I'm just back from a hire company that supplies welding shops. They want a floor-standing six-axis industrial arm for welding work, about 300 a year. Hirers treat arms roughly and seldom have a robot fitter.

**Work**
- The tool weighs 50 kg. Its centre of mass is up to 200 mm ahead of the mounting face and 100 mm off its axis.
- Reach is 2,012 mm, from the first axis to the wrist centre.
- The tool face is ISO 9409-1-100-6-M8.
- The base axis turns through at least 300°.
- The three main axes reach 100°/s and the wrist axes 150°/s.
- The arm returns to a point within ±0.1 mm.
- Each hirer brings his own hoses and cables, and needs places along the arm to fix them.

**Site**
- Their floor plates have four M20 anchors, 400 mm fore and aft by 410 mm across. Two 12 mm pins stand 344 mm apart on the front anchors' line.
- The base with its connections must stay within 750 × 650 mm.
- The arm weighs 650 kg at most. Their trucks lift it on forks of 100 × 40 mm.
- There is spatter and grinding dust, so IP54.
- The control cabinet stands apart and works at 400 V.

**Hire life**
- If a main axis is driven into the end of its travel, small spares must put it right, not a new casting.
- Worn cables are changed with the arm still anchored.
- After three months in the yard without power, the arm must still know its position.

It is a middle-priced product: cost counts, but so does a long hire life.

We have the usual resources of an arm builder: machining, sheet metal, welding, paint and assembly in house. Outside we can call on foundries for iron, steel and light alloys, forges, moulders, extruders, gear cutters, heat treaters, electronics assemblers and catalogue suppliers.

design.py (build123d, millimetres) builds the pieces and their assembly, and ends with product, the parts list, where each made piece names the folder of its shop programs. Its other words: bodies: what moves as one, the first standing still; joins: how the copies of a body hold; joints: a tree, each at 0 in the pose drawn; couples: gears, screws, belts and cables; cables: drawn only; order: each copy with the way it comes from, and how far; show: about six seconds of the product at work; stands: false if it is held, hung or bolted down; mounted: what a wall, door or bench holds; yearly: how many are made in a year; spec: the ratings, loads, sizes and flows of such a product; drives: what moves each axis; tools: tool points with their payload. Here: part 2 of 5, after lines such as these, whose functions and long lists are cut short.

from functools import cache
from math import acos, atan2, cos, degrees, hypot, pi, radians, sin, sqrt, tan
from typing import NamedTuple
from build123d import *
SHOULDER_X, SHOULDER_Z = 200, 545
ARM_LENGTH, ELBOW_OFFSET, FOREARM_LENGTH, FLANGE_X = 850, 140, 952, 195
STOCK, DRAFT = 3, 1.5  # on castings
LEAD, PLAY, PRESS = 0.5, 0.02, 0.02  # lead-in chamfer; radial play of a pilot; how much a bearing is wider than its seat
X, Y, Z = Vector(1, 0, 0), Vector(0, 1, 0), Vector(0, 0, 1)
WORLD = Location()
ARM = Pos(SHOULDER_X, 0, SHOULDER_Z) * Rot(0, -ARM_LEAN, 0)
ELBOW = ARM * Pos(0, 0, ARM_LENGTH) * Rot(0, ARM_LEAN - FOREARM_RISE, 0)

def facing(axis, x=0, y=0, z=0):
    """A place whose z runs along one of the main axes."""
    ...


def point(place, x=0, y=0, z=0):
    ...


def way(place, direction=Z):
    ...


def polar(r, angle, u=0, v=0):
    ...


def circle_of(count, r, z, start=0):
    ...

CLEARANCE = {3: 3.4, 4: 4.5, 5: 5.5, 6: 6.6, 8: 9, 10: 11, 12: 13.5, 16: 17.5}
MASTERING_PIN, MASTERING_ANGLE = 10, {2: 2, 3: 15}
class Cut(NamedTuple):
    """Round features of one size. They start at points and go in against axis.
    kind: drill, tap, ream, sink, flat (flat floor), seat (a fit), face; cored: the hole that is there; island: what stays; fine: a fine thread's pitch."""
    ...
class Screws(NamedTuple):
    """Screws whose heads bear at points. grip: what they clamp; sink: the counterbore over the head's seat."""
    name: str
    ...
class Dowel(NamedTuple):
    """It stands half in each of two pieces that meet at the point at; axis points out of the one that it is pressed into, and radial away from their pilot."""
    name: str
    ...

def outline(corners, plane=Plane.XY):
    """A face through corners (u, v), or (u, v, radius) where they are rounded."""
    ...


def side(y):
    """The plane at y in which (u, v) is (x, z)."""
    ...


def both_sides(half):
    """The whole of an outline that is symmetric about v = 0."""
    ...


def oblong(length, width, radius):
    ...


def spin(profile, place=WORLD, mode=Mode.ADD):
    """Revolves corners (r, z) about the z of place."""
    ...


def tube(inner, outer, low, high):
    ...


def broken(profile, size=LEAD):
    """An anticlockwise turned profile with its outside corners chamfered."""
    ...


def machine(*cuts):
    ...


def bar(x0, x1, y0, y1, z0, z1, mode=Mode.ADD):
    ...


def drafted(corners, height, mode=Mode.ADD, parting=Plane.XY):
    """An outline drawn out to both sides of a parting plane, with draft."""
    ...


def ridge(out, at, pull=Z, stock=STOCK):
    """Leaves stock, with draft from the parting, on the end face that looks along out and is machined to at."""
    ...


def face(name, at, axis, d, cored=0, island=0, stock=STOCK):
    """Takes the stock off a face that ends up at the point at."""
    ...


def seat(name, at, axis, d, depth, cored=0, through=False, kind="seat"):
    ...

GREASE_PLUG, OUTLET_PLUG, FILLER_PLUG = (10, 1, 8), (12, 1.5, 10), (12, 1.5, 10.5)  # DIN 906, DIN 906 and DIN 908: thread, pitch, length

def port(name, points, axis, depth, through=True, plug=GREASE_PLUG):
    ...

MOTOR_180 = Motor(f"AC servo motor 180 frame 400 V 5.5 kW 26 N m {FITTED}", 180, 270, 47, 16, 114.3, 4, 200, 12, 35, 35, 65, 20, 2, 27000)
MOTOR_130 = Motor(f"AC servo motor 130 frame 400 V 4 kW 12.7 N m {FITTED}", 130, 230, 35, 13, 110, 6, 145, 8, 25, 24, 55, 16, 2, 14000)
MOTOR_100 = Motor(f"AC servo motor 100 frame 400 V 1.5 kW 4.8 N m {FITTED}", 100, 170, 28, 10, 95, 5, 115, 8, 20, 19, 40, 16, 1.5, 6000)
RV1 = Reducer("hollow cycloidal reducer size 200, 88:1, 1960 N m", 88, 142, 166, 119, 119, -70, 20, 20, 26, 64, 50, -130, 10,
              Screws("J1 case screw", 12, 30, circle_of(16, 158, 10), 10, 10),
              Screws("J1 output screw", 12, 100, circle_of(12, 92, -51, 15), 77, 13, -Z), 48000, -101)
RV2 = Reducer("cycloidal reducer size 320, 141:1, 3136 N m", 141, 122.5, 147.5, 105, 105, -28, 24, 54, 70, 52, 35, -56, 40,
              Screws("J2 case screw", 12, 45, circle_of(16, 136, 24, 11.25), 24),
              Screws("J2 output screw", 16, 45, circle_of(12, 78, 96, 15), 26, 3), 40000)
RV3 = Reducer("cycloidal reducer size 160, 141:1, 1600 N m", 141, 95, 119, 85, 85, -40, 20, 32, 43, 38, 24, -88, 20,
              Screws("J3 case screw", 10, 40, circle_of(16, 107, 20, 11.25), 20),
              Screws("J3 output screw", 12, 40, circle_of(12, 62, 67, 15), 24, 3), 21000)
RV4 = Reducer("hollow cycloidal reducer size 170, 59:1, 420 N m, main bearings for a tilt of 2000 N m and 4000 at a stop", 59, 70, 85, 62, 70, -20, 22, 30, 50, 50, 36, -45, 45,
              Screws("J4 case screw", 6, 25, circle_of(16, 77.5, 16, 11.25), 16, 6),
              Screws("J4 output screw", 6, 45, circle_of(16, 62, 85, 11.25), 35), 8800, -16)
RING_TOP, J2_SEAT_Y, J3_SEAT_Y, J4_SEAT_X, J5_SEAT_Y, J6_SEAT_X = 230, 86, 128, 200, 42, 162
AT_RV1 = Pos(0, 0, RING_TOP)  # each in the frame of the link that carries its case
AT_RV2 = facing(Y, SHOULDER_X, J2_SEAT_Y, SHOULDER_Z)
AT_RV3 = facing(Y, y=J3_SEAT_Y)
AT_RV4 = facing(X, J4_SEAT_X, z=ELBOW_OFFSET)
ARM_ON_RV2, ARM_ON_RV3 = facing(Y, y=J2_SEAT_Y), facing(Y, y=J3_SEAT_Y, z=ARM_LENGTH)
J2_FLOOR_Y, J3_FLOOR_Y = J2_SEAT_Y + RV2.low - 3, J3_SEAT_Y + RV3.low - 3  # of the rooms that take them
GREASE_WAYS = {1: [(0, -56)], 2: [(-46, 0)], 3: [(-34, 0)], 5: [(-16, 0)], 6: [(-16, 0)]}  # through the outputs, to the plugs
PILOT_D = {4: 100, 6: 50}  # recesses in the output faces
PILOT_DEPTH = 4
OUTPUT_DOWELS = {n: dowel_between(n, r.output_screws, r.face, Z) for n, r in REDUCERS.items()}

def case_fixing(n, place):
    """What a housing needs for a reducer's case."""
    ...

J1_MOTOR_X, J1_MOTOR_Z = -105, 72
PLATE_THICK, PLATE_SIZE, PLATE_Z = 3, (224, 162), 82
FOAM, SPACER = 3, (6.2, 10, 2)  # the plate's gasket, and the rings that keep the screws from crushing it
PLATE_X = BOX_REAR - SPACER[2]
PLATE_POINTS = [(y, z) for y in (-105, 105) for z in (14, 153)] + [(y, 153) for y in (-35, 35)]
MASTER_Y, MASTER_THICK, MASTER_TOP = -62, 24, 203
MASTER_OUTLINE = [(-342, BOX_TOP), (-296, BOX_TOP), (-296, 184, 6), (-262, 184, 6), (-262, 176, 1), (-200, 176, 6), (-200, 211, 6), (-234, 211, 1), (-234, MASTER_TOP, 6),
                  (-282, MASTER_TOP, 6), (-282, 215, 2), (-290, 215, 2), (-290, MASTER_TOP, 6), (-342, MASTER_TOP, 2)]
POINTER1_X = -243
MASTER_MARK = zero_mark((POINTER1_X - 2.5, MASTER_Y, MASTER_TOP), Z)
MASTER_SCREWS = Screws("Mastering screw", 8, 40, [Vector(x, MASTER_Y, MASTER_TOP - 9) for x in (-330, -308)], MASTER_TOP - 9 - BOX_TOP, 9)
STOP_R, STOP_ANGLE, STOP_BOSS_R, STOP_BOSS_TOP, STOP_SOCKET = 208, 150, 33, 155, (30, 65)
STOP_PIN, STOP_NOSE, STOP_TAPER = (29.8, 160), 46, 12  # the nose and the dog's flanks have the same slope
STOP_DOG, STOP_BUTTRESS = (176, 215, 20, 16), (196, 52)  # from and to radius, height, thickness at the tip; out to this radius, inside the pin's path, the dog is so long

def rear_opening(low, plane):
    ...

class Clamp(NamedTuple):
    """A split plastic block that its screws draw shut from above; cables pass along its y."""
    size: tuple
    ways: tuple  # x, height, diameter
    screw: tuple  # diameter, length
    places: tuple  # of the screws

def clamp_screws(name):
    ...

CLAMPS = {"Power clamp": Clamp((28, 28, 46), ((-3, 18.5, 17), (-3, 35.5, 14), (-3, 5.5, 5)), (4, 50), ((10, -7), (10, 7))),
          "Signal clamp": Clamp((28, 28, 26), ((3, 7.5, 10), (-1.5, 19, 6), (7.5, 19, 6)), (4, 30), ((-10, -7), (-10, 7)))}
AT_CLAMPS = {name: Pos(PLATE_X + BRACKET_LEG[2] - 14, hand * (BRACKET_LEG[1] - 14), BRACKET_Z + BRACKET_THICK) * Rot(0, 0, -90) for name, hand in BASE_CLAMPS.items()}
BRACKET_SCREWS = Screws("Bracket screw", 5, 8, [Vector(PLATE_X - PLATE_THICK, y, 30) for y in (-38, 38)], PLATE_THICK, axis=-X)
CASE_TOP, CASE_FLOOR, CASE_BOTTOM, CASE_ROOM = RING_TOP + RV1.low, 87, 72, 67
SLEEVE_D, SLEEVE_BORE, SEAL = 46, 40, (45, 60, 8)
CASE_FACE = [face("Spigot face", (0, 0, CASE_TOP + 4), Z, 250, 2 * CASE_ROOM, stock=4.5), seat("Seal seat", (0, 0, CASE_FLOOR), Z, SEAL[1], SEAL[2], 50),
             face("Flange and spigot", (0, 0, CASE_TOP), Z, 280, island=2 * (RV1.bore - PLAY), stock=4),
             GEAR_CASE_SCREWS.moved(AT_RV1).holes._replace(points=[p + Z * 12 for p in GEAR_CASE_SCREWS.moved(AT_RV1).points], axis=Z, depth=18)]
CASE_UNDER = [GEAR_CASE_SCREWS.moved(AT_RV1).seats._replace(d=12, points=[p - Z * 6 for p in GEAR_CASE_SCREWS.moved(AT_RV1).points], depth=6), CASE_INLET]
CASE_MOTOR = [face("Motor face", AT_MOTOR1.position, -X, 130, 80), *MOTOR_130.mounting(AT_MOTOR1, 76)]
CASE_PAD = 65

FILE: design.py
@cache
def gear_case_skin():
    with BuildPart() as p:
        spin([(0, CASE_BOTTOM - 1.5), (35, CASE_BOTTOM), (37, CASE_FLOOR - 13), (CASE_ROOM + 9, CASE_FLOOR - 9, 10), (CASE_ROOM + 9, CASE_TOP - 8),
              (RV1.bore + 3, CASE_TOP - 8), (RV1.bore + 2, CASE_TOP + 9), (0, CASE_TOP + 9)])
        ridge(Z, (0, 0, CASE_TOP + 4), Y, 4.5)
        with BuildPart(mode=Mode.PRIVATE) as flange:
            spin(tube(0, 136, CASE_TOP - 20, CASE_TOP + 5))
            ridge(Z, (0, 0, CASE_TOP), Y, 4.1)
            ridge(-Z, (0, 0, CASE_TOP - 13), Y, 4.1)
        add(flange.part)
        spin([(0, J1_MOTOR_X + 5), (46, J1_MOTOR_X + 5), (46, -32.5, 8), (0, -30)], facing(X, z=J1_MOTOR_Z))
        with BuildPart(mode=Mode.PRIVATE) as pad:
            corners = both_sides([(CASE_PAD - 1, CASE_PAD - 1, 10), (0, CASE_PAD + 0.5), (1 - CASE_PAD, CASE_PAD - 1, 10)])
            extrude(outline([(c[0], c[1] + J1_MOTOR_Z, *c[2:]) for c in corners], Plane.YZ.offset(J1_MOTOR_X - 5)), 40, dir=X)
            drafted([(J1_MOTOR_X - STOCK + 0.1, 0), (J1_MOTOR_X + 23, 0), (J1_MOTOR_X + 23, CASE_TOP), (J1_MOTOR_X - STOCK + 0.1, CASE_TOP)], CASE_PAD, Mode.INTERSECT, side(0))
        add(pad.part)
    return p.part


@cache
def gear_case_core():
    with BuildPart() as p:
        spin([(0, CASE_BOTTOM - 32), (25, CASE_BOTTOM - 31), (25, CASE_FLOOR), (CASE_ROOM, CASE_FLOOR, 4), (CASE_ROOM, CASE_TOP + 35), (0, CASE_TOP + 37)])
        spin([(0, J1_MOTOR_X - 36), (38, J1_MOTOR_X - 35), (38, -38, 4), (0, -38)], facing(X, z=J1_MOTOR_Z))
    return p.part


@cache
def make_gear_case():
    with BuildPart() as p:
        add(gear_case_skin())
        add(gear_case_core(), mode=Mode.SUBTRACT)
        machine(*CASE_FACE, *CASE_UNDER, *CASE_MOTOR)
        bar(J1_MOTOR_X - 5, J1_MOTOR_X, -CASE_PAD, CASE_PAD, 0, J1_MOTOR_Z + CASE_PAD + 1, Mode.SUBTRACT)
    return p.part


# Rear plate, built flat: u is the robot's -y and v its z.
AT_PLATE = Plane((PLATE_X, 0, PLATE_Z), x_dir=-Y, z_dir=-X).location
POWER_AT, POWER_INSERT, POWER_FLANGE = (-75, -6), (34, 104, 20), (43, 140, 5)  # a heavy-duty connector of size 24 B; its insert unclips from behind
POWER_SCREWS = Screws("Socket screw", 4, 8, [Vector(POWER_AT[0] + u, POWER_AT[1] + v, PLATE_THICK + POWER_FLANGE[2]) for u in (-16, 16) for v in (-65, 65)], POWER_FLANGE[2])
SIGNAL_AT, SIGNAL_D, SIGNAL_INSIDE = (74, -48), 25, 10  # its nut is outside, so that the plate comes off and leaves the harness in place
NIPPLE_AT, UNION = (76, 32), (10, 14, 17)  # J1 is greased from here; thread, across flats and height of the hose's two ends
BOARD_SIZE, BOARD_AT, BOARD_HOLES, STANDOFF = (84, 56), (4, 19), [(u, v) for u in (-38, 38) for v in (-24, 24)], (4.2, 8)
GASKET, GASKET_FITTED = 1, 0.8
HATCH, HATCH_WINDOW = (104, 84, 5), (88, 60, 2)  # the cells are changed through it
AT_HATCH = AT_PLATE * Pos(*BOARD_AT, PLATE_THICK + GASKET_FITTED)
HATCH_SCREWS = Screws("Battery cover screw", 4, 8, [Vector(u, v, PLATE_THICK) for u in (-40, 40) for v in (-36, 36)], PLATE_THICK + GASKET_FITTED)
EARTH_AT, BOARD_PLUG, CELL_X, CELL_Y = (-15, -34), (-36, 1.25), -16, 10
HOLDER_HOLES = [(CELL_X + u, y + v) for u, v in ((2.75, 6), (49.23, -6)) for y in (-CELL_Y, CELL_Y)]
PLATE_HOLES = [(-y, z - PLATE_Z, CLEARANCE[6]) for y, z in PLATE_POINTS] + [(*SIGNAL_AT, SIGNAL_D + 0.4), (*EARTH_AT, CLEARANCE[6]), (*NIPPLE_AT, UNION[0] + 0.4)]
PLATE_HOLES += [(-p.Y, p.Z - PLATE_Z, CLEARANCE[BRACKET_SCREWS.d]) for p in BRACKET_SCREWS.points]
PLATE_THREADS = [s.tapped_through(PLATE_THICK) for s in (POWER_SCREWS, HATCH_SCREWS.moved(AT_PLATE.inverse() * AT_HATCH))]
AT_BOARD = AT_HATCH * Pos(0, 0, PLATE_THICK - STANDOFF[1]) * Rot(0, 180, 0)
BOARD_THICK = 1.6
BOARD_SCREWS = Screws("Board screw", 3, 6, [Vector(u, v, BOARD_THICK) for u, v in BOARD_HOLES], BOARD_THICK)
EARTH_WASHER = (6.4, 11, 0.7)
EARTH_SCREW = Screws("Earth screw", 6, 16, [Vector(*EARTH_AT, 0)], PLATE_THICK, axis=-Z)


@cache
def make_connector_plate():
    with BuildPart() as p:
        with BuildSketch():
            RectangleRounded(*PLATE_SIZE, 5)
            for u, v, d in PLATE_HOLES:
                with Locations((u, v)):
                    Circle(d / 2, mode=Mode.SUBTRACT)
            with Locations(POWER_AT):
                RectangleRounded(POWER_INSERT[0] + 1, POWER_INSERT[1] + 4, 1, mode=Mode.SUBTRACT)
            with Locations(BOARD_AT):
                RectangleRounded(*HATCH_WINDOW, mode=Mode.SUBTRACT)
        extrude(amount=PLATE_THICK)
        machine(*PLATE_THREADS)
    return p.part


@cache
def make_battery_cover():
    with BuildPart() as p:
        with BuildSketch():
            RectangleRounded(*HATCH)
            with Locations(*BOARD_HOLES):
                Circle(STANDOFF[0] / 2, mode=Mode.SUBTRACT)
        extrude(amount=PLATE_THICK)
        machine(HATCH_SCREWS.holes)
    return p.part


@cache
def make_battery_gasket():
    with BuildPart() as p:
        with BuildSketch():
            RectangleRounded(*HATCH)
            RectangleRounded(*HATCH_WINDOW, mode=Mode.SUBTRACT)
        extrude(amount=GASKET)
        machine(HATCH_SCREWS.holes)
    return p.part


@cache
def make_plate_gasket():
    """Its lower strip presses on the bottom cover's edge."""
    with BuildPart() as p:
        with BuildSketch():
            RectangleRounded(*PLATE_SIZE, 5)
            add(rear_opening(11, Plane((0, -PLATE_Z, 0))), mode=Mode.SUBTRACT)
            with Locations(*[(-y, z - PLATE_Z) for y, z in PLATE_POINTS]):
                Circle(SPACER[1] / 2 + 0.1, mode=Mode.SUBTRACT)
        extrude(amount=FOAM)
    return p.part


@cache
def make_battery_board():
    with BuildPart() as p:
        with BuildSketch():
            Rectangle(*BOARD_SIZE)
            with Locations(*BOARD_HOLES):
                Circle(1.6, mode=Mode.SUBTRACT)
            with Locations(*HOLDER_HOLES):
                Circle(1.32, mode=Mode.SUBTRACT)
        extrude(amount=BOARD_THICK)
    return p.part


@cache
def make_mastering_block():
    with BuildPart() as p:
        extrude(outline(MASTER_OUTLINE, side(MASTER_Y)), MASTER_THICK / 2, both=True)
        machine(MASTER_SCREWS.seats, MASTER_SCREWS.holes, MASTER_MARK)
    return p.part


# The pointer by which J1, J4 and J6 are zeroed: screwed at x = 0, tip toward +x.
POINTER_THICK, POINTER_OUTLINE = 5, both_sides([(50, 1), (42, 11), (-6, 11, 2)])
POINTER_SCREWS = Screws("Pointer screw", 4, 12, [Vector(0, v, POINTER_THICK) for v in (-5, 5)], POINTER_THICK)
POINTER_FACE = face("Pointer pad", (0, 0, 0), Z, 34)


@cache
def make_zero_pointer():
    with BuildPart() as p:
        extrude(outline(POINTER_OUTLINE), POINTER_THICK, dir=Z)
        machine(POINTER_SCREWS.holes)
    return p.part


# ---------------------------------------------------------------- end stops of J2 and J3
class Stop(NamedTuple):
    """A buffer is a polyurethane ring round a core of soft aluminium. The ring takes a touch and the core the drive's peak; an overrun crushes the core, which is then renewed."""
    name: str
    place: Location  # on the arm
    post: tuple  # length, height
    foot: tuple  # length, height
    screw: tuple  # diameter, length, from the middle
    core: tuple  # diameter, height
    ring: tuple  # diameter, height

    @property
    def flank(self):
        return self.post[0] / 2 + self.ring[1]

    @property
    def screws(self):
        d, length, apart = self.screw
        return Screws(f"{self.name} block screw", d, length, [Vector(u, 0, self.foot[1] - d) for u in (-apart, apart)], self.foot[1] - d, d)

    @property
    def dowel(self):
        return Dowel(f"{self.name} block dowel", Vector(), Z)

    @property
    def buffers(self):
        return [facing(hand * X, hand * self.post[0] / 2, z=self.post[1] - BLOCK_WIDTH / 2) for hand in (-1, 1)]

    @property
    def threads(self):
        return [Cut("Buffer thread", "tap", [at.position], way(at), STUD[0], self.post[0] / 2, True) for at in self.buffers]

    @property
    def fixing(self):
        """What the arm needs for it."""
        return [self.screws.moved(self.place).tapped, self.dowel.moved(self.place).seat]


BLOCK_WIDTH, STUD, STUD_RELIEF = 36, (8, 12), (6, 2)
# J2: the drive's peak is 43 kN, the core yields at 52, and 855 J with the arm's weight end in 16 of travel at 116 kN. J3: 28 and 33 kN; 236 J end in 9 at 69 kN.
STOPS = {2: Stop("J2", facing(-Y, y=168, z=183), (44, 73), (124, 28), (16, 35, 44), (25, 36), (36, 40)),
         3: Stop("J3", facing(-Y, y=196, z=ARM_LENGTH - 142), (36, 73), (90, 24), (12, 30, 33), (20, 20), (32, 23))}


def block_outlines(n):
    """Of the foot and of the post."""
    return outline(oblong(STOPS[n].foot[0], BLOCK_WIDTH, 8)), outline(oblong(STOPS[n].post[0], BLOCK_WIDTH, 2))


@cache
def make_stop_block(n):
    stop = STOPS[n]
    with BuildPart() as p:
        for plan, (_, height) in zip(block_outlines(n), (stop.foot, stop.post)):
            extrude(plan, height, dir=Z)
        machine(stop.screws.seats, stop.screws.holes, stop.dowel.hole, *stop.threads)
    return p.part


def core_profile(n):
    (d, height), (stud, length) = STOPS[n].core, STUD
    return broken([(0, -length), (stud / 2, -length), (stud / 2, 0), (d / 2, 0), (d / 2, height), (0, height)], 0.8)


@cache
def make_buffer_core(n):
    with BuildPart() as p:
        spin(core_profile(n))
        spin(tube(STUD_RELIEF[0] / 2, STUD[0], -STUD_RELIEF[1], 0), mode=Mode.SUBTRACT)
    return p.part


@cache
def make_buffer(n):
    (d, height), bore = STOPS[n].ring, STOPS[n].core[0] - 0.4
    return turned([(bore / 2, 0), (d / 2, 0), (d / 2, height, 2), (bore / 2, height)])


# ---------------------------------------------------------------- turret
SKIRT_R, SKIRT_FLAT, SKIRT_LOW, SKIRT_TOP, DISC_R, DISC_TOP = 216, 192, 253, 270, 186, 314
HOOP_R, HOOP_INNER, HOOP_FRONT, HOOP_BACK, HOOP_FLOOR, J2_MOTOR_Y = 160, 149, -20, 112, 25, 20
WEB_Y, FLANGE_Y, FRONT_SLOPE, TURRET_WALL = (72, 92), 48, 43, 16
BACK_ARC = (55, 320, 215)  # centre and radius of the rear flange
REAR_WINDOW = [(-66, DISC_TOP + 0.5, 6), (62, DISC_TOP + 0.5, 6), (62, 385, 20), (-10, 418, 30), (-66, 395, 40)]
FRONT_WINDOW = [(82, DISC_TOP + 6, 8), (128, DISC_TOP + 6, 10), (172, 362, 10), (150, 379, 14), (82, 384, 16)]
WINDOW_BEAD = (7, 4)  # width and height, round the front window
WING_Y, FLARE_R = -78, 150  # the slope widens to here, and sweeps into the disc
TURRET_PARTING, TURRET_GATE_Y = SKIRT_LOW + 2, SKIRT_FLAT - 1  # the runner is milled off the far flat
TURRET_BOSS = (-115, -40, 42, 370)
# A dog is drawn from the line on which the stop block stands when its buffer touches: along that line, and to one side of it.
J2_STOPS, J2_DOG_Y = ((-41, -1), (181, 1)), (80, 130)  # that line's angle about the shoulder, and the side; from and to
J2_DOG = [(140, STOPS[2].flank), (201, STOPS[2].flank, 3), (181, 99, 5), (104, 113)]
J2_DOG_ROOT = 64  # a gusset leads from the dog's tip down to this y on the hoop, where that is solid
LUG_AT = (14, -183)  # the mastering hole in the arm's lug
AT_MOTOR2 = facing(Y, SHOULDER_X, J2_MOTOR_Y, SHOULDER_Z)
AT_POINTER1 = Plane((POINTER1_X, MASTER_Y, SKIRT_LOW + 4), x_dir=-Z, z_dir=-X).location
TRUNKS, CLAMP_WAY = ((14, 17), (-12, 10), (-23, 5)), 30  # power, signal and earth: their places and diameters; their height in the clamp
CLAMPS["Cable clamp"] = Clamp((58, 20, 44), tuple((u, CLAMP_WAY, d) for u, d in TRUNKS), (6, 55), ((0, 0),))
CLAMPS["Lead clamp"] = Clamp((52, 20, 62), ((-5, 50, 14), (8.5, 50, 6)), (6, 70), ((-19, 0), (19, 0)))  # keeps J1's twist and pull off the J2 motor's plugs
AT_CLAMPS["Cable clamp"] = AT_CLAMP1 = Rot(0, 0, 18) * Pos(0, 120, DISC_TOP + 32)
AT_CLAMPS["Lead clamp"] = Rot(0, 0, -165) * Pos(0, 95, DISC_TOP)
PEDESTAL = [(-72, WEB_Y[0] + 2, 2), (52, WEB_Y[0] + 2, 2), (52, 138, 4), (-72, 138, 4)]  # under the cable clamp; its far face takes the shoulder guard


class LoopGuard(NamedTuple):
    """Guards a cable loop outside the arm: a strap, folded out past the arm's far face, carries a plate before the loop."""
    place: Location
    strap: list  # y, z
    width: tuple  # the strap's from and to x
    plate: list  # x, z
    y: int  # the plate's inner face
    screws: Screws


GUARD_THICK, GUARD_SEAT_Y = 6, 136
LOOP_GUARDS = {
    "Shoulder guard": LoopGuard(WORLD, [(136, 316), (142, 316), (142, 346, 6), (438, 346, 12), (438, 370), (432, 370), (432, 352, 6), (136, 352, 12)], (-25, 50),
                                [(-100, 330, 10), (-28, 330), (-28, 364), (50, 364), (50, 400, 20), (262, 529, 30), (216, 607, 30), (-100, 437, 30)], 432,
                                Screws("Shoulder guard screw", 8, 20, [Vector(x, GUARD_SEAT_Y + GUARD_THICK, 327) for x in (-9, 34)], GUARD_THICK, axis=Y)),
    "Elbow guard": LoopGuard(ELBOW, [(20, 326), (418, 326, 6), (418, 300), (424, 300), (424, 332, 12), (20, 332)], (98, 172),
                             [(98, 298), (98, 308), (172, 308), (172, 215, 20), (0, 215, 30), (45, 60, 30), (45, -45, 30), (-45, -45, 30), (-155, 50, 30), (-155, 298, 30)], 418,
                             Screws("Elbow guard screw", 8, 20, [Vector(113, 82, 332), Vector(157, 36, 332)], GUARD_THICK))}


@cache
def make_loop_guard(name):
    guard = LOOP_GUARDS[name]
    low, high = guard.width
    with BuildPart() as p:
        extrude(outline(guard.strap, Plane.YZ.offset(low)), high - low, dir=X)
        extrude(outline(guard.plate, side(guard.y)), GUARD_THICK, dir=Y)
        machine(guard.screws.holes)
    return p.part


TURRET_CEILING = DISC_TOP - TURRET_WALL - 2  # of the pockets on both sides of the bolt ring
J1_GREASE = port("Grease outlet thread", [(u, v, DISC_TOP) for u, v in GREASE_WAYS[1]], Z, DISC_TOP - TURRET_CEILING)
J2_GREASE = port("Grease plug threads", [(SHOULDER_X, HOOP_FLOOR - 1, SHOULDER_Z + z) for z in (-110, 110)], -Y, 33)
J2_MASTERING = Cut("Mastering hole", "ream", [point(ARM * Rot(0, MASTERING_ANGLE[2], 0), LUG_AT[0], J2_DOG_Y[1], LUG_AT[1])], Y, MASTERING_PIN, 20)
TURRET_UNDER = [seat("Carrier pilot", (0, 0, SKIRT_LOW), -Z, 2 * RV1.bore, 3, 36), seat("Sleeve seat", (0, 0, SKIRT_LOW + 3), -Z, SLEEVE_D, DISC_TOP - SKIRT_LOW - 3, 38, True),
                RV1.output_screws.moved(AT_RV1).tapped, OUTPUT_DOWELS[1].moved(AT_RV1).hole]
TURRET_TOP = [clamp_screws("Cable clamp").tapped, clamp_screws("Lead clamp").tapped, J1_GREASE]
TURRET_FRONT = [face("Motor face", AT_MOTOR2.position, -Y, 256, 108), *MOTOR_180.mounting(AT_MOTOR2, 108), J2_GREASE]
TURRET_BACK = [seat("Flange seat", (SHOULDER_X, HOOP_BACK, SHOULDER_Z), Y, 2 * RV2.flange + 2, HOOP_BACK - J2_SEAT_Y, 2 * RV2.body - 2 * STOCK, kind="flat"),
               seat("Reducer register", AT_RV2.position, Y, 2 * RV2.body, 2 - RV2.low, 2 * RV2.body - 2 * STOCK), *case_fixing(2, AT_RV2), J2_MASTERING,
               LOOP_GUARDS["Shoulder guard"].screws.tapped]
TURRET_REAR = [POINTER_FACE.moved(AT_POINTER1), POINTER_SCREWS.moved(AT_POINTER1).tapped]


def dogs(centre, stops, corners, y0, y1):
    for angle, hand in stops:
        extrude(Pos(centre[0], 0, centre[1]) * Rot(0, -angle, 0) * outline([(c[0], hand * c[1], *c[2:]) for c in corners], side(y0)), y1 - y0, dir=Y)


def stop_tooth(outer, thick):
    """The J1 dog, or its buttress, opposite the pin."""
    inner, height, turn = STOP_DOG[0], STOP_DOG[2], Rot(0, 0, STOP_ANGLE)
    half = [(thick / 2, SKIRT_LOW - height, 1), (thick / 2 + (height + 1) * tan(radians(STOP_TAPER)), SKIRT_LOW + 1)]
    with BuildPart() as p:
        extrude(turn * outline(half + [(-c[0], *c[1:]) for c in reversed(half)], Plane.YZ), SKIRT_R, dir=way(turn, -X))
        spin([(inner + 0.6, SKIRT_LOW - height - 1), (outer - 0.6, SKIRT_LOW - height - 1), (outer, SKIRT_LOW + 2), (inner, SKIRT_LOW + 2)], mode=Mode.INTERSECT)
    return p.part


@cache
def turret_cores():
    """The two ring pockets under the disc and the sleeve's bore, with their prints."""
    foot = SKIRT_LOW - 30
    with BuildPart() as p:
        spin([(0, foot), (76, foot), (77, SKIRT_LOW), (76, TURRET_CEILING, 8), (37, TURRET_CEILING, 8), (36, SKIRT_LOW), (19, SKIRT_LOW), (18.5, DISC_TOP), (0, DISC_TOP)])
        spin([(128, foot), (167, foot), (168, SKIRT_LOW), (165, TURRET_CEILING, 8), (108, TURRET_CEILING, 8), (108, SKIRT_LOW + 20, 6), (127, SKIRT_LOW + 14, 3), (127, SKIRT_LOW)])
    return p.part


@cache
def turret_casting():
    hub, axis = (SHOULDER_X, SHOULDER_Z), facing(Y, SHOULDER_X, 0, SHOULDER_Z)
    touch, rise = polar(HOOP_R - 0.3, FRONT_SLOPE - 90, *hub), radians(FRONT_SLOPE)
    slope = Plane((touch[0], 0, touch[1]), x_dir=(-cos(rise), 0, -sin(rise)), z_dir=(sin(rise), 0, -cos(rise)))
    wing = lambda end, back: outline([(0, HOOP_FRONT + 0.5), (60, HOOP_FRONT - 12, 200), (175, WING_Y), (end, WING_Y), (end, back), (0, back)], slope)
    with BuildPart() as p:
        spin([(0, SKIRT_LOW), (SKIRT_R, SKIRT_LOW, 2), (SKIRT_R - 0.4, SKIRT_TOP, 3), (DISC_R + 0.5, SKIRT_TOP, 6), (DISC_R - 0.5, DISC_TOP, 5), (0, DISC_TOP)])
        flat = [(SKIRT_FLAT, SKIRT_LOW - 1), (SKIRT_R + 1, SKIRT_LOW - 1), (SKIRT_R + 1, SKIRT_TOP + 6), (SKIRT_FLAT - 0.5, SKIRT_TOP + 6), (SKIRT_FLAT, TURRET_PARTING)]
        for hand in (-1, 1):
            extrude(outline([(hand * y, z) for y, z in flat], Plane.YZ), SKIRT_R, both=True, mode=Mode.SUBTRACT)
        spin([(0, HOOP_FRONT), (HOOP_R, HOOP_FRONT, 3), (HOOP_R, HOOP_BACK, 3), (0, HOOP_BACK)], axis)
        extrude(wing(222, HOOP_BACK - 0.5), TURRET_WALL, dir=-slope.z_dir)
        with BuildPart(mode=Mode.PRIVATE) as flare:
            heel = (touch[0] - (touch[1] - DISC_TOP) / tan(rise) - TURRET_WALL / sin(rise), DISC_TOP - 0.2)
            extrude(outline([(heel[0] - 62, heel[1]), (*heel, FLARE_R), polar(62, FRONT_SLOPE, *heel), (heel[0] + 2, heel[1] - 6)], side(0)), 2 * WING_Y, dir=Y)
            extrude(wing(240, HOOP_FRONT + 2), 4 * TURRET_WALL, dir=-slope.z_dir, mode=Mode.INTERSECT)
        extrude(outline([(62, DISC_TOP - 5), (172, DISC_TOP - 5), (292, 424), (200, 500), (46, 520), (52, 440, 150)], side(HOOP_FRONT + 1)), -HOOP_FRONT - 1, dir=Y)
        extrude(offset(outline(FRONT_WINDOW, side(HOOP_FRONT + 2)), WINDOW_BEAD[0], mode=Mode.PRIVATE), WINDOW_BEAD[1] + 1, dir=-Y)
        extrude(outline(FRONT_WINDOW, side(HOOP_FRONT - WINDOW_BEAD[1])), WINDOW_BEAD[1] - HOOP_FRONT + 1, dir=Y, mode=Mode.SUBTRACT)
        add(flare.part)
        with BuildPart(mode=Mode.PRIVATE) as web:
            x, z, r = BACK_ARC
            spin([(0, WEB_Y[0]), (r - 14, WEB_Y[0], 5), (r - 14, FLANGE_Y, 3), (r, FLANGE_Y, 3), (r, WEB_Y[1], 3), (0, WEB_Y[1])], facing(Y, x, 0, z))
            extrude(outline([(x - r - 1, DISC_TOP - 5), (172, DISC_TOP - 5), (250, 384), (130, 460), (70, z + r + 1), (x - r - 1, z + r + 1)], side(0)), HOOP_BACK, dir=Y, mode=Mode.INTERSECT)
            extrude(outline(REAR_WINDOW, side(0)), HOOP_BACK, dir=Y, mode=Mode.SUBTRACT)
        add(web.part)
        with BuildPart(mode=Mode.PRIVATE) as pair:
            dogs(hub, J2_STOPS, J2_DOG, J2_DOG_ROOT, J2_DOG_Y[1])
            spin([(0, J2_DOG_ROOT), (HOOP_R - 2, J2_DOG_ROOT), (HOOP_R + 30, J2_DOG_Y[0]), (2 * HOOP_R, J2_DOG_Y[0]), (2 * HOOP_R, J2_DOG_Y[1]), (HOOP_R - 6, J2_DOG_Y[1]), (HOOP_R - 7, HOOP_BACK - 1), (0, HOOP_BACK - 1)], axis, Mode.INTERSECT)
        add(pair.part)
        extrude(outline(PEDESTAL, Plane.XY.offset(DISC_TOP - 2)), AT_CLAMP1.position.Z - DISC_TOP + 2, dir=Z, taper=DRAFT)
        x, y, r, top = TURRET_BOSS
        spin([(0, DISC_TOP - 2), (r + 6, DISC_TOP - 2), (r + 6, DISC_TOP + 0.2), (r + 1.2, DISC_TOP + 1, 4), (r, top, 3), (0, top)], Pos(x, y))
        spin([(0, DISC_TOP + 6), (r - 12, DISC_TOP + 6, 6), (r - 10, top + 1), (0, top + 1)], Pos(x, y), Mode.SUBTRACT)
        for height in (10, -3.5):
            pad = [(x, MASTER_Y + y) for x, y in both_sides([(-DISC_R, 11), (AT_POINTER1.position.X - STOCK + 0.5, 11)])]
            extrude(outline(pad, Plane.XY.offset(TURRET_PARTING)), height, dir=Z, taper=DRAFT)
        spin([(0, HOOP_FRONT - 1), (HOOP_INNER + 0.5, HOOP_FRONT - 1), (HOOP_INNER - 0.5, HOOP_FLOOR, 5), (0, HOOP_FLOOR)], axis, Mode.SUBTRACT)
        with BuildSketch(side(HOOP_FLOOR + 1)):
            with Locations(hub):
                RectangleRounded(MOTOR_180.side + 4, MOTOR_180.side + 4, 14)
        extrude(amount=HOOP_FLOOR + 1 - J2_MOTOR_Y + STOCK - 0.5)
        rough = RV2.body - STOCK
        spin([(0, 0), (54, 0), (54, J2_FLOOR_Y), (rough, J2_FLOOR_Y), (rough, J2_SEAT_Y + STOCK), (RV2.flange - 2, J2_SEAT_Y + STOCK),
              (RV2.flange - 2, HOOP_BACK + 1), (0, HOOP_BACK + 1)], axis, Mode.SUBTRACT)
        add(turret_cores(), mode=Mode.SUBTRACT)
        add([stop_tooth(STOP_DOG[1], STOP_DOG[3]), stop_tooth(*STOP_BUTTRESS)])
    return p.part


@cache
def make_turret():
    with BuildPart() as p:
        add(turret_casting())
        bar(-SKIRT_R, SKIRT_R, TURRET_GATE_Y, SKIRT_R, SKIRT_LOW, SKIRT_TOP + 1, Mode.SUBTRACT)
        bar(-80, 60, GUARD_SEAT_Y, GUARD_SEAT_Y + 4, DISC_TOP + 1, AT_CLAMP1.position.Z + 1, Mode.SUBTRACT)
        machine(*TURRET_UNDER, *TURRET_TOP, *TURRET_FRONT, *TURRET_BACK, *TURRET_REAR)
    return p.part


SLEEVE_LOW, SLEEVE_PRESS = CASE_BOTTOM - 4, 0.04
SLEEVE_TOP = DISC_TOP + 5
IN_SLEEVE = {"J2 power": (8, -8, 14), "J2 encoder": (-4.5, -14.5, 6), "power": (2, 9.5, 17), "signal": (-13, -3, 10), "earth": (-12, 10, 5)}  # x, y, diameter
LINER = (1, 10, 24, 7)  # the bell mouth in the sleeve's lower end: wall and length inside, radius and length outside
SLEEVE_PROFILE = broken([(SLEEVE_BORE / 2, SLEEVE_LOW), (SEAL[0] / 2, SLEEVE_LOW), (SEAL[0] / 2, DISC_TOP - 42), (SLEEVE_D / 2 + SLEEVE_PRESS, DISC_TOP - 40), (SLEEVE_D / 2 + SLEEVE_PRESS, DISC_TOP),
                         (25, DISC_TOP), (25, SLEEVE_TOP), (SLEEVE_BORE / 2, SLEEVE_TOP)], 0.8)


def turned(profile, *cuts):
    with BuildPart() as p:
        spin(profile)
        machine(*cuts)
    return p.part


@cache
def make_cable_sleeve():
    return turned(SLEEVE_PROFILE)


# ---------------------------------------------------------------- upper arm: origin on J2, z toward J3
# z; near face: half width, y; flanks: half width, from y, to y; far face: half width, y
ARM_ROWS = [(-155, 12, 152, 25, 158, 166, 12, 173), (-145, 48, 152, 60, 158, 168, 42, 179), (-125, 84, 152, 95, 158, 172, 70, 189), (-96, 113, 152, 124, 158, 184, 90, 207),
            (-60, 134, 152, 145, 158, 203, 102, 233), (-20, 145, 152, 156, 158, 224, 106, 260), (20, 143, 152, 156, 158, 240, 104, 284), (60, 131, 152, 148, 161, 253, 96, 303),
            (110, 104, 155, 135, 171, 267, 85, 317), (175, 78, 169, 120, 190, 282, 73, 325), (265, 67, 186, 105, 214, 297, 64, 327), (400, 61, 201, 92, 234, 303, 57, 327),
            (560, 60, 208, 82, 245, 302, 54, 325), (690, 65, 206, 84, 238, 293, 54, 317), (775, 72, 204, 93, 224, 261, 57, 297), (845, 72, 202, 97, 213, 228, 62, 264)]
ARM_WALL, ARM_CROWN = 12, 0.025  # the crown of both faces, per half width, is their draft
HUB_Y, TOP_R, TOP_Y = 152, 116, 166
ARM_PADS, ARM_PAD_Y, ARM_PAD_STOCK = (230, 580), 331, 2  # the datum on which it lies to be milled; in use they take the brackets for a tool's hose and cable
HUB_FLOOR, TOP_FLOOR = J2_SEAT_Y + RV2.output_screws.points[0].Z, J3_SEAT_Y + RV3.output_screws.points[0].Z
LID_THICK, LEDGE, GLAND = 2, (10, 12), (63, 24, 12)  # the ledge's width and thickness; the gland's thread, the height of its room and of its grip
GLAND_SHANK, GUARD, GUARD_HEIGHT = 8.5, (15.5, 65), 40  # its bend guard is a trumpet: radius at the throat, radius of the flare
BUNDLE = ((5.5, 0), (-9, 0), (-3, 10.5))  # the three cables as a round bundle on the joint's axis


class Recess(NamedTuple):
    """It holds a reducer's output screws, and is shut by a cover in sealant. The cables leave through a gland on the joint's axis."""
    name: str
    z: int
    room: int  # radius
    floor: int
    seat: int
    earth_z: int

    @property
    def place(self):
        return facing(Y, y=self.seat, z=self.z)

    @property
    def screws(self):
        return Screws("Arm cover screw", 4, 8, circle_of(6, self.room + LEDGE[0] / 2 + 0.5, LID_THICK), LID_THICK)

    @property
    def gland(self):
        """It is turned so that the earth wire lies outside the trunks' bend into the beam."""
        return self.place * Pos(0, 0, LID_THICK) * Rot(0, 0, 180 * (self.earth_z < 0))

    @property
    def earth(self):
        return facing(Y, TRUNKS[2][0], self.floor, self.z + self.earth_z)

    @property
    def cuts(self):
        return [seat("Cover seat", (0, self.seat + 2, self.z), Y, 2 * (self.room + LEDGE[0] + 1), 2, 2 * self.room, kind="flat"),
                Cut("Earth seat", "flat", [Z * STOCK], Z, 20, STOCK).moved(self.earth), ARM_EARTH.tapped.moved(self.earth)]

    @property
    def threads(self):
        return self.screws.moved(self.place).tapped


ARM_EARTH = Screws("Arm earth screw", 6, 10, [Z * EARTH_WASHER[2]], EARTH_WASHER[2])
HUB, TOP = RECESSES = [Recess("Shoulder cover", 0, 96, HUB_FLOOR, 244, 36), Recess("Elbow cover", ARM_LENGTH, 76, TOP_FLOOR, 257, -36)]
TAB_AT = (135, 10)  # the mastering hole in the tab at the elbow
ARM_DOWELS = [OUTPUT_DOWELS[2].moved(ARM_ON_RV2).hole, OUTPUT_DOWELS[3].moved(ARM_ON_RV3).hole]
ARM_HUB = [face("Hub face", (0, HUB_Y, 0), -Y, 324, 2 * RV2.bore - 4, stock=4), seat("Carrier pilot", (0, HUB_Y - 4, 0), -Y, 2 * RV2.bore, J2_SEAT_Y + RV2.face - HUB_Y + 4),
           *STOPS[2].fixing, Cut("Mastering hole", "ream", [Vector(LUG_AT[0], HUB_Y, LUG_AT[1])], -Y, MASTERING_PIN, 34, True)]
ARM_TOP = [seat("Carrier pilot", (0, TOP_Y - 2.5, ARM_LENGTH), -Y, 2 * RV3.bore, J3_SEAT_Y + RV3.face - TOP_Y + 2.5), *STOPS[3].fixing,
           Cut("Mastering hole", "ream", [Vector(TAB_AT[0], 176, ARM_LENGTH + TAB_AT[1])], -Y, MASTERING_PIN, 28, True)]
ARM_HUB_OUTSIDE = [RV2.output_screws.moved(ARM_ON_RV2).seats, RV2.output_screws.moved(ARM_ON_RV2).holes, *HUB.cuts]

ARM_TOP_OUTSIDE = [RV3.output_screws.moved(ARM_ON_RV3).seats, RV3.output_screws.moved(ARM_ON_RV3).holes, *TOP.cuts]
# Old grease leaves J2 and J3 by a drilling to a plug in the hub's rear flank. The arm is screwed down through the ways and their twins to be milled;
# their ends in the cable room are then plugged for good.
ARM_GREASE = [port("Clamping holes", [(hand * GREASE_WAYS[n][0][0], r.floor + 2, r.z) for hand in (1, -1)], Y, r.floor + 5 - hub) for n, r, hub in ((2, HUB, HUB_Y), (3, TOP, TOP_Y))]
ARM_OUTLETS = [port("Grease outlet thread", [(-flank_x, r.floor - 13.5, r.z)], -X, 14, False, OUTLET_PLUG) for r, flank_x in ((HUB, 157.5), (TOP, TOP_R))]
ARM_DRILLINGS = [Cut("Grease drilling", "drill", outlet.points, -X, outlet.pilot, GREASE_WAYS[n][0][0] - outlet.points[0].X - 2, cone=118) for n, outlet in zip((2, 3), ARM_OUTLETS)]
ARM_GREASE_MOUTHS = Cut("Grease mouths", "drill", [Vector(p.X, hub - 4, p.Z) for hub, cut in zip((HUB_Y, TOP_Y), ARM_GREASE) for p in cut.points], -Y, 22, 13, cone=118)
ARM_PAD_THREADS = Cut("Bracket threads", "tap", [Vector(x, ARM_PAD_Y, z) for z in ARM_PADS for x in (-25, 25)], Y, 6, 8)


def arm_section(row, wall=0):
    z, near, y0, flank_x, y1, y2, far, y3 = row
    y0 = max(y0, HUB_FLOOR - 4) if wall else y0
    y1 = max(y1, y0 + 16) if wall else y1
    half = [(near - 0.5 * wall, y0 + wall), (flank_x - wall, y1 + 0.3 * wall), (flank_x - wall, y2 - 0.4 * wall), (far - 0.3 * wall, y3 - wall)]
    blend = min(7, 0.35 * min(hypot(b[0] - a[0], b[1] - a[1]) for a, b in zip(half, half[1:])))
    right, left = ([Vector(hand * x, y, z) for x, y in half] for hand in (1, -1))
    corners = [Vector(0, y0 + wall - ARM_CROWN * near, z), *right, Vector(0, y3 - wall + ARM_CROWN * far, z), *reversed(left)]
    edges, start = [], corners[0]
    for before, at, after in zip(corners, corners[1:] + corners[:1], corners[2:] + corners[:2]):
        a, b = (at + (p - at).normalized() * blend * bool(at.X) for p in (before, after))
        edges += [Edge.make_line(start, a)] + ([Edge.make_bezier(a, at, b)] if at.X else [])
        start = b
    return Face(Wire(edges))


@cache
def arm_pads():
    """With the prints of the cores that leave their tops flat."""
    with BuildPart() as p:
        for z in ARM_PADS:
            drafted([(ARM_PAD_Y - 12, z - 18), (ARM_PAD_Y + 25, z - 18), (ARM_PAD_Y + 25, z + 18), (ARM_PAD_Y - 12, z + 18)], 46, parting=Plane.YZ)
    return p.part


@cache
def arm_skin():
    with BuildPart() as p:
        loft([arm_section(row) for row in ARM_ROWS])
        with BuildPart(mode=Mode.PRIVATE) as top:
            spin([(0, TOP_Y - STOCK), (TOP_R - 5, TOP_Y - STOCK), (TOP_R, TOP_Y + 2, 4), (TOP_R, 210, 30), (TOP.room + LEDGE[0] + 12, TOP.seat + 7, 6), (0, 274)], facing(Y, z=ARM_LENGTH))
            ridge(-Y, (0, TOP_Y, ARM_LENGTH), X, 2.5)
        add(top.part)
        rim = HUB.room + LEDGE[0] + 9
        spin([(0, HUB.floor - 2), (rim + 2, HUB.floor - 2), (rim, HUB.seat + 1, 3), (rim - 7, HUB.seat + 5), (0, HUB.seat + 5)], facing(Y))
        with BuildPart(mode=Mode.PRIVATE) as lug:
            extrude(outline([(-32, -145), (-12, -205, 16), (37, -203, 16), (48, -140)], side(HUB_Y)), 40, dir=Y)
            extrude(outline([(0, HUB_Y + 0.5), (60, HUB_Y + 2), (60, 180), (0, 181.5), (-60, 180), (-60, HUB_Y + 2)]), -220, dir=Z, mode=Mode.INTERSECT)
        add(lug.part)
        extrude(outline([(176, ARM_LENGTH - 6, 3), (204, ARM_LENGTH - 6, 3), (204, ARM_LENGTH + 26, 3), (176, ARM_LENGTH + 26, 3)], Plane.YZ.offset(95)), 52, dir=X, taper=2 * DRAFT)
        with BuildPart(mode=Mode.PRIVATE) as shelf:
            spin([(0, 190), (164, 190), (168, 236), (0, 236)], facing(Y, z=ARM_LENGTH))
            extrude(outline([(0, 197), (76, 199, 4), (76, 228), (0, 230), (-76, 228), (-76, 199, 4)], Plane.XY.offset(ARM_LENGTH - 90)), 85, dir=-Z, mode=Mode.INTERSECT)
        add(shelf.part)
        for stop in STOPS.values():
            _, y, z = stop.place.position
            drafted([(y - 2.8, z - 20, 2), (y + 12, z - 20), (y + 12, z + 20), (y - 2.8, z + 20, 2)], stop.foot[0] / 2 + 1, parting=Plane.YZ)
        add(split(arm_pads(), side(ARM_PAD_Y + ARM_PAD_STOCK), Keep.TOP, mode=Mode.PRIVATE))
    return p.part


@cache
def arm_core():
    """The beam's room and the two recesses, with their prints."""
    with BuildPart() as p:
        loft([arm_section(row, ARM_WALL) for row in ARM_ROWS[7:]])
        bar(-150, 150, 150, 350, ARM_LENGTH - 52, ARM_LENGTH, Mode.SUBTRACT)
        for stop in STOPS.values():
            extrude(stop.place * outline(oblong(stop.foot[0] + 8, BLOCK_WIDTH + 8, 16)), round(stop.fixing[0].drilled) + 7, dir=Y, taper=5, mode=Mode.SUBTRACT)
        for r in RECESSES:
            wide = r.room + LEDGE[0] + 3
            spin(tube(0, wide + ARM_WALL, r.seat - LEDGE[1], 350), facing(Y, z=r.z), Mode.SUBTRACT)
            spin([(0, r.floor + 2), (r.room, r.floor + 2, 3), (r.room, r.seat + 2), (wide, r.seat + 2), (wide + 2, 350), (0, 362)], facing(Y, z=r.z))
    return p.part


def block_pad(stop):
    return stop.place * outline(oblong(stop.foot[0] + 6, BLOCK_WIDTH + 6, 10))


@cache
def make_upper_arm():
    with BuildPart() as p:
        add(arm_skin())
        add(arm_core(), mode=Mode.SUBTRACT)
        bar(-60, 60, ARM_PAD_Y, ARM_PAD_Y + ARM_PAD_STOCK, 0, ARM_LENGTH, Mode.SUBTRACT)
        for stop in STOPS.values():
            extrude(block_pad(stop), 2 * STOCK, dir=-Y, mode=Mode.SUBTRACT)
        machine(*ARM_HUB, *ARM_TOP, *ARM_DOWELS, *ARM_HUB_OUTSIDE, *ARM_TOP_OUTSIDE, HUB.threads, TOP.threads, *ARM_GREASE, ARM_GREASE_MOUTHS, *ARM_DRILLINGS, *ARM_OUTLETS, ARM_PAD_THREADS)
    return p.part


@cache
def make_arm_cover(recess):
    with BuildPart() as p:
        spin(tube(GLAND[0] / 2 + 0.2, recess.room + LEDGE[0], 0, LID_THICK))
        machine(recess.screws.holes)
    return p.part


# ---------------------------------------------------------------- elbow housing: origin on J3, x along the forearm
ELBOW_R, ELBOW_Y, J3_MOTOR_Y, J3_PAD = 120, 72, 30, 68
GEARBOX_X, GEARBOX_Y, GEARBOX_Z, GEARBOX_ROOM = (79, 184), 118, (50, 278), (97, 174)
NOSE_R, J3_STOPS, J3_DOG_Y = 88, ((-14, 1), (104, -1)), (J3_FLOOR_Y, 164)
J3_DOG = [(117, STOPS[3].flank), (158, STOPS[3].flank, 3), (139, 77, 5), (96, 78)]
J3_DOG_ROOT = [(100, STOPS[3].flank), *J3_DOG[1:3], (68, 90)]  # beside the reducer, where it stands on the disc
WRIST_MOTORS = {4: (60, 80), 5: (-60, 80), 6: (-60, -sqrt(64 ** 2 - 60 ** 2))}  # y, z from the forearm's axis: 100, 100 and 64 away
AT_WRIST_MOTOR = {n: facing(X, GEARBOX_X[0], y, ELBOW_OFFSET + z) * Rot(0, 0, -90 if y > 0 else 90) for n, (y, z) in WRIST_MOTORS.items()}
AT_MOTOR3 = facing(Y, y=J3_MOTOR_Y)
AT_POINTER4 = Plane((GEARBOX_X[1] + 8, -NOSE_R - 2, ELBOW_OFFSET), x_dir=X, z_dir=-Y).location
AT_TERMINALS, TERMINAL_SIZE = facing(Y, 100, GEARBOX_Y + 4, 238), (100, 160, 60)  # the upper arm passes over it
TERMINAL_PAD = [(-16, -26, 12), (74, -26, 12), (74, 104, 12), (-16, 104, 12)]
TERMINAL_SCREWS = Screws("Terminal box screw", 5, 12, [Vector(u, v, 4) for u, v in ((58, -10), (58, 62), (38, 88), (-6, 88))], 4)
ELBOW_EARTH = Screws("Elbow earth screw", 6, 10, [Vector(61, 90, EARTH_WASHER[2])], EARTH_WASHER[2]).moved(AT_TERMINALS)
J3_MASTERING = Cut("Mastering hole", "ream", [point(Rot(0, -MASTERING_ANGLE[3], 0) * ELBOW.inverse() * ARM, TAB_AT[0], J3_DOG_Y[1], ARM_LENGTH + TAB_AT[1])], Y, MASTERING_PIN, 20)
FILLER_Z, BRACKET_ROWS = (76, 200), (108, 158)
J3_PLUG, J3_PLUG_BOSS = Vector(8, ELBOW_Y - 6, -84), 10
BEARING_6001, BEARING_6906, BEARING_6812, NEEDLES = (12, 28, 8), (30, 47, 9), (60, 78, 10), (12, 18, 16)
ELBOW_ARM_SIDE = [face("Reducer face", AT_RV3.position, Y, 2 * ELBOW_R + 2, 2 * (RV3.body - STOCK)), seat("Reducer register", AT_RV3.position, Y, 2 * RV3.body, 2 - RV3.low, 2 * (RV3.body - STOCK)),
                  *case_fixing(3, AT_RV3), face("Terminal box pad", point(AT_TERMINALS, 29, 41), Y, 154), TERMINAL_SCREWS.moved(AT_TERMINALS).tapped, J3_MASTERING]
J3_GREASE = port("Grease plug thread", [J3_PLUG], -Y, 22)
FILLERS = port("Filler threads", [(132, 3 - GEARBOX_Y, z) for z in FILLER_Z], -Y, FILLER_PLUG[2], plug=FILLER_PLUG)
ELBOW_MOTOR_SIDE = [*MOTOR_130.mounting(AT_MOTOR3, 104), J3_GREASE]
ELBOW_NEAR = [Cut("Filler seats", "flat", [p - Y * 3.5 for p in FILLERS.points], -Y, 24, 3.5), FILLERS,
              Cut("Bracket threads", "tap", [Vector(x, -GEARBOX_Y, ELBOW_OFFSET + z) for x in BRACKET_ROWS for z in (-21, 21)], -Y, 6, 6),
              Cut("Bracket peg holes", "drill", [Vector(x, -GEARBOX_Y, ELBOW_OFFSET) for x in BRACKET_ROWS], -Y, 10, 6), POINTER_SCREWS.moved(AT_POINTER4).tapped]
ELBOW_FRONT = [face("Reducer face", AT_RV4.position, X, 2 * NOSE_R + 4, 2 * RV4.body - 2), seat("Reducer register", AT_RV4.position, X, 2 * RV4.body, J4_SEAT_X - GEARBOX_ROOM[1] + 1, 2 * (RV4.body - STOCK), True),
               seat("Shaft bearing seat", (GEARBOX_ROOM[0], 0, ELBOW_OFFSET), X, BEARING_6001[1], BEARING_6001[2] + 1), *case_fixing(4, AT_RV4)]
ELBOW_REAR = [cut for at in AT_WRIST_MOTOR.values() for cut in MOTOR_100.mounting(at, MOTOR_100.spigot - 2 * STOCK)]
MOTOR_PADS = [(y - 53, y + 53, ELBOW_OFFSET + z - 53, ELBOW_OFFSET + z + 53) for y, z in WRIST_MOTORS.values()]
ELBOW_GUARD_SCREWS = LOOP_GUARDS["Elbow guard"].screws
ELBOW_TOP = [Cut("Guard pads", "face", [p + Z * (STOCK - GUARD_THICK) for p in ELBOW_GUARD_SCREWS.points], Z, 32, STOCK), ELBOW_GUARD_SCREWS.tapped]


@cache
def elbow_core():
    """The gears' room, with its prints through the nose and the three motor holes."""
    (z0, z1), (rear, front), axis = GEARBOX_Z, GEARBOX_ROOM, facing(X, z=ELBOW_OFFSET)
    with BuildPart() as p:
        extrude(outline([(-106, z0 + 12, 14), (ELBOW_Y + 10, z0 + 12, 14), (106, z0 + 66, 20), (106, z1 - 11, 40), (-107, z1 - 11, 44)], Plane.YZ.offset(rear)), 49, dir=X)
        spin([(0, rear + 8), (73, rear + 8), (73, front), (RV4.body - STOCK, front), (RV4.body - STOCK, J4_SEAT_X + 40), (0, J4_SEAT_X + 42)], axis)
        spin(tube(0, 41, rear + 8, front), facing(X, 0, WRIST_MOTORS[4][0], ELBOW_OFFSET + WRIST_MOTORS[4][1]))
        for at in AT_WRIST_MOTOR.values():
            spin(tube(0, MOTOR_100.spigot / 2 - STOCK, -20, rear - GEARBOX_X[0] + 1), at)
    return p.part


@cache
def elbow_casting():
    (x0, x1), (z0, z1) = GEARBOX_X, GEARBOX_Z
    with BuildPart() as p:
        extrude(outline([(-GEARBOX_Y, z0, 12), (ELBOW_Y + 20, z0, 12), (GEARBOX_Y, z0 + 60, 30), (GEARBOX_Y, z1, 26), (-GEARBOX_Y, z1, 26)], Plane.YZ.offset(x0 + 2)), x1 - x0 - 2, dir=X)
        fillet(p.faces().sort_by(Axis.X)[-1].edges(), 5)
        extrude(outline([(x1 - 60, z1 + 1), (x1 - 34, z1 + 1, 30), (x1 + 1, z1 - 58), (x1 + 1, z1 + 20), (x1 - 60, z1 + 20)], side(-GEARBOX_Y - 1)), GEARBOX_Y + 13, dir=Y, mode=Mode.SUBTRACT)
        ridge(X, (x1, 0, ELBOW_OFFSET), stock=0.1)
        ridge(-Y, (x1, -GEARBOX_Y, ELBOW_OFFSET), stock=0.1)
        split(bisect_by=Plane((146, -100, 264), z_dir=(0.35, -0.65, 0.67)), keep=Keep.BOTTOM)
        for y, z in WRIST_MOTORS.values():
            with BuildSketch(Plane.YZ.offset(x0 - 2)):
                with Locations((y, ELBOW_OFFSET + z)):
                    RectangleRounded(105, 105, 10)
            extrude(amount=6)
        spin([(0, x1 - 6), (NOSE_R, x1 - 6), (NOSE_R, J4_SEAT_X + STOCK), (0, J4_SEAT_X + STOCK)], facing(X, z=ELBOW_OFFSET))
        ridge(X, AT_RV4.position)
        spin([(0, ELBOW_Y), (ELBOW_R, ELBOW_Y, 6), (ELBOW_R, J3_SEAT_Y + STOCK - 0.5), (0, J3_SEAT_Y + STOCK - 0.5)], facing(Y))
        spin([(0, -ELBOW_Y - 1), (J3_PLUG_BOSS + 1, -ELBOW_Y - 1), (J3_PLUG_BOSS, -J3_PLUG.Y, 1.5), (0, -J3_PLUG.Y)], facing(-Y, J3_PLUG.X, 0, J3_PLUG.Z))
        with BuildSketch(side(ELBOW_Y + 1)):
            RectangleRounded(2 * J3_PAD, 2 * J3_PAD, 6)
        extrude(amount=ELBOW_Y + 1 - J3_MOTOR_Y + STOCK - 0.5)
        with BuildPart(mode=Mode.PRIVATE) as gusset:
            extrude(outline([(60, 60), (100, -62), (x1 - 4, z0 - 6, 20), (x1 - 4, z0 + 70), (x0 + 4, z0 + 70)], side(ELBOW_Y - 4)), 44, dir=Y)
            extrude(outline([(50, z0 + 2), (90, -52), (x1 - 16, z0 + 2, 6)], side(J3_FLOOR_Y)), 31, dir=Y, mode=Mode.SUBTRACT)
        add(gusset.part)
        extrude(outline([(x0 + 14, z0 + 4), (112, -30), (x1 - 8, z0 + 4)], side(ELBOW_Y - 3)), -26, dir=Y)
        dogs((0, 0), J3_STOPS, J3_DOG_ROOT, J3_DOG_Y[0], J3_SEAT_Y - 1)
        dogs((0, 0), J3_STOPS, J3_DOG, J3_SEAT_Y - 1, J3_DOG_Y[1])
        near = AT_POINTER4.position.Y - STOCK + 0.5
        drafted([(x1 - 4, near), (J4_SEAT_X - 0.5, near), (J4_SEAT_X - 0.5, 4 - NOSE_R), (x1 - 4, 4 - NOSE_R)], 11, parting=Plane.XY.offset(ELBOW_OFFSET))
        extrude(AT_TERMINALS * outline(TERMINAL_PAD, Plane.XY.offset(STOCK - 0.5)), 13, dir=-Y)
        for at in ELBOW_GUARD_SCREWS.points:  # bosses that lift the guard's strap over the terminal box
            top = at.Z - GUARD_THICK + STOCK - 0.5
            spin([(0, z1 - 6), (15, z1 - 6), (13, top), (0, top)], Pos(at.X, at.Y))
        # rooms
        rough = RV3.body - STOCK
        spin([(0, 0), (52, 0), (52, J3_FLOOR_Y), (rough, J3_FLOOR_Y), (rough, 140), (0, 140)], facing(Y), Mode.SUBTRACT)
        add(elbow_core(), mode=Mode.SUBTRACT)
    return p.part


@cache
def make_elbow_housing():
    with BuildPart() as p:
        add(elbow_casting())
        for y0, y1, low, high in MOTOR_PADS:
            bar(GEARBOX_X[0] - STOCK, GEARBOX_X[0], y0, y1, low, high, Mode.SUBTRACT)
        bar(-J3_PAD, J3_PAD, J3_MOTOR_Y - STOCK, J3_MOTOR_Y, -J3_PAD, J3_PAD, Mode.SUBTRACT)
        bar(GEARBOX_X[1] + 0.5, J4_SEAT_X, AT_POINTER4.position.Y - STOCK, AT_POINTER4.position.Y, ELBOW_OFFSET - 12, ELBOW_OFFSET + 12, Mode.SUBTRACT)
        machine(*ELBOW_ARM_SIDE, *ELBOW_MOTOR_SIDE, *ELBOW_NEAR, *ELBOW_FRONT, *ELBOW_REAR, *ELBOW_TOP, ELBOW_EARTH.tapped)
    return p.part


# ---------------------------------------------------------------- forearm: x from the elbow
ROOT_X, ROOT_THICK, ROOT_R = J4_SEAT_X + RV4.face, 35, 70
SQUARE, SQUARE_FLAT, SQUARE_X = 60, 42, (779, 797, 817)  # half size, half flat; rear, seam, front
TUBE_ROWS = [(49, 358), (47, 361), (47, 688, 20), (34, 742, 12), (34, 750, 2), (37.5, 752, 2), (42, SQUARE_X[0] - 8)]  # r, x
PIPS, PIP_TOP = (402, 630), 71
AT_WRIST = Pos(FOREARM_LENGTH, 0, 0)
WRIST_SCREWS = Screws("Wrist screw", 10, 35, circle_of(4, 60, 0, 45), SQUARE_X[1] - SQUARE_X[0], axis=-Z, standard="ISO7380").moved(facing(X, SQUARE_X[0]))  # no tool reaches there to sink their heads
WRIST_DOWEL = Dowel("Diamond dowel", Vector(SQUARE_X[1], 0, 50), -X, Z)
CARTRIDGE_FLANGE = (82, 5)  # diameter, and how deep it lies in each casting; the forearm's recess leaves it 0.5 of air
ROOT_BEARING_X = ROOT_X + 4.5  # this bearing floats in its seat, between the seal and the floor
TUBE_SEALS = {"Root seal": (30, 47, 7), "Cartridge seal": (30, 42, 7)}  # they keep the elbow's and the wrist's grease out of the forearm
FOREARM_ROOT = [face("Spigot face", (ROOT_X - PILOT_DEPTH, 0, 0), -X, 110, 36), face("Flange and spigot", (ROOT_X, 0, 0), -X, 2 * ROOT_R + 4, island=PILOT_D[4] - 2 * PLAY, stock=PILOT_DEPTH),
                seat("Seal and bearing seat", (ROOT_X - PILOT_DEPTH, 0, 0), -X, BEARING_6906[1], ROOT_BEARING_X + BEARING_6906[2] + 1 - ROOT_X + PILOT_DEPTH, 40),
                Cut("Output screw holes", "drill", [Vector(ROOT_X, p.Y, p.Z) for p in RV4.output_screws.moved(facing(X)).points], -X, CLEARANCE[6], ROOT_THICK + 2.5, True),
                OUTPUT_DOWELS[4].moved(facing(X, J4_SEAT_X)).hole]
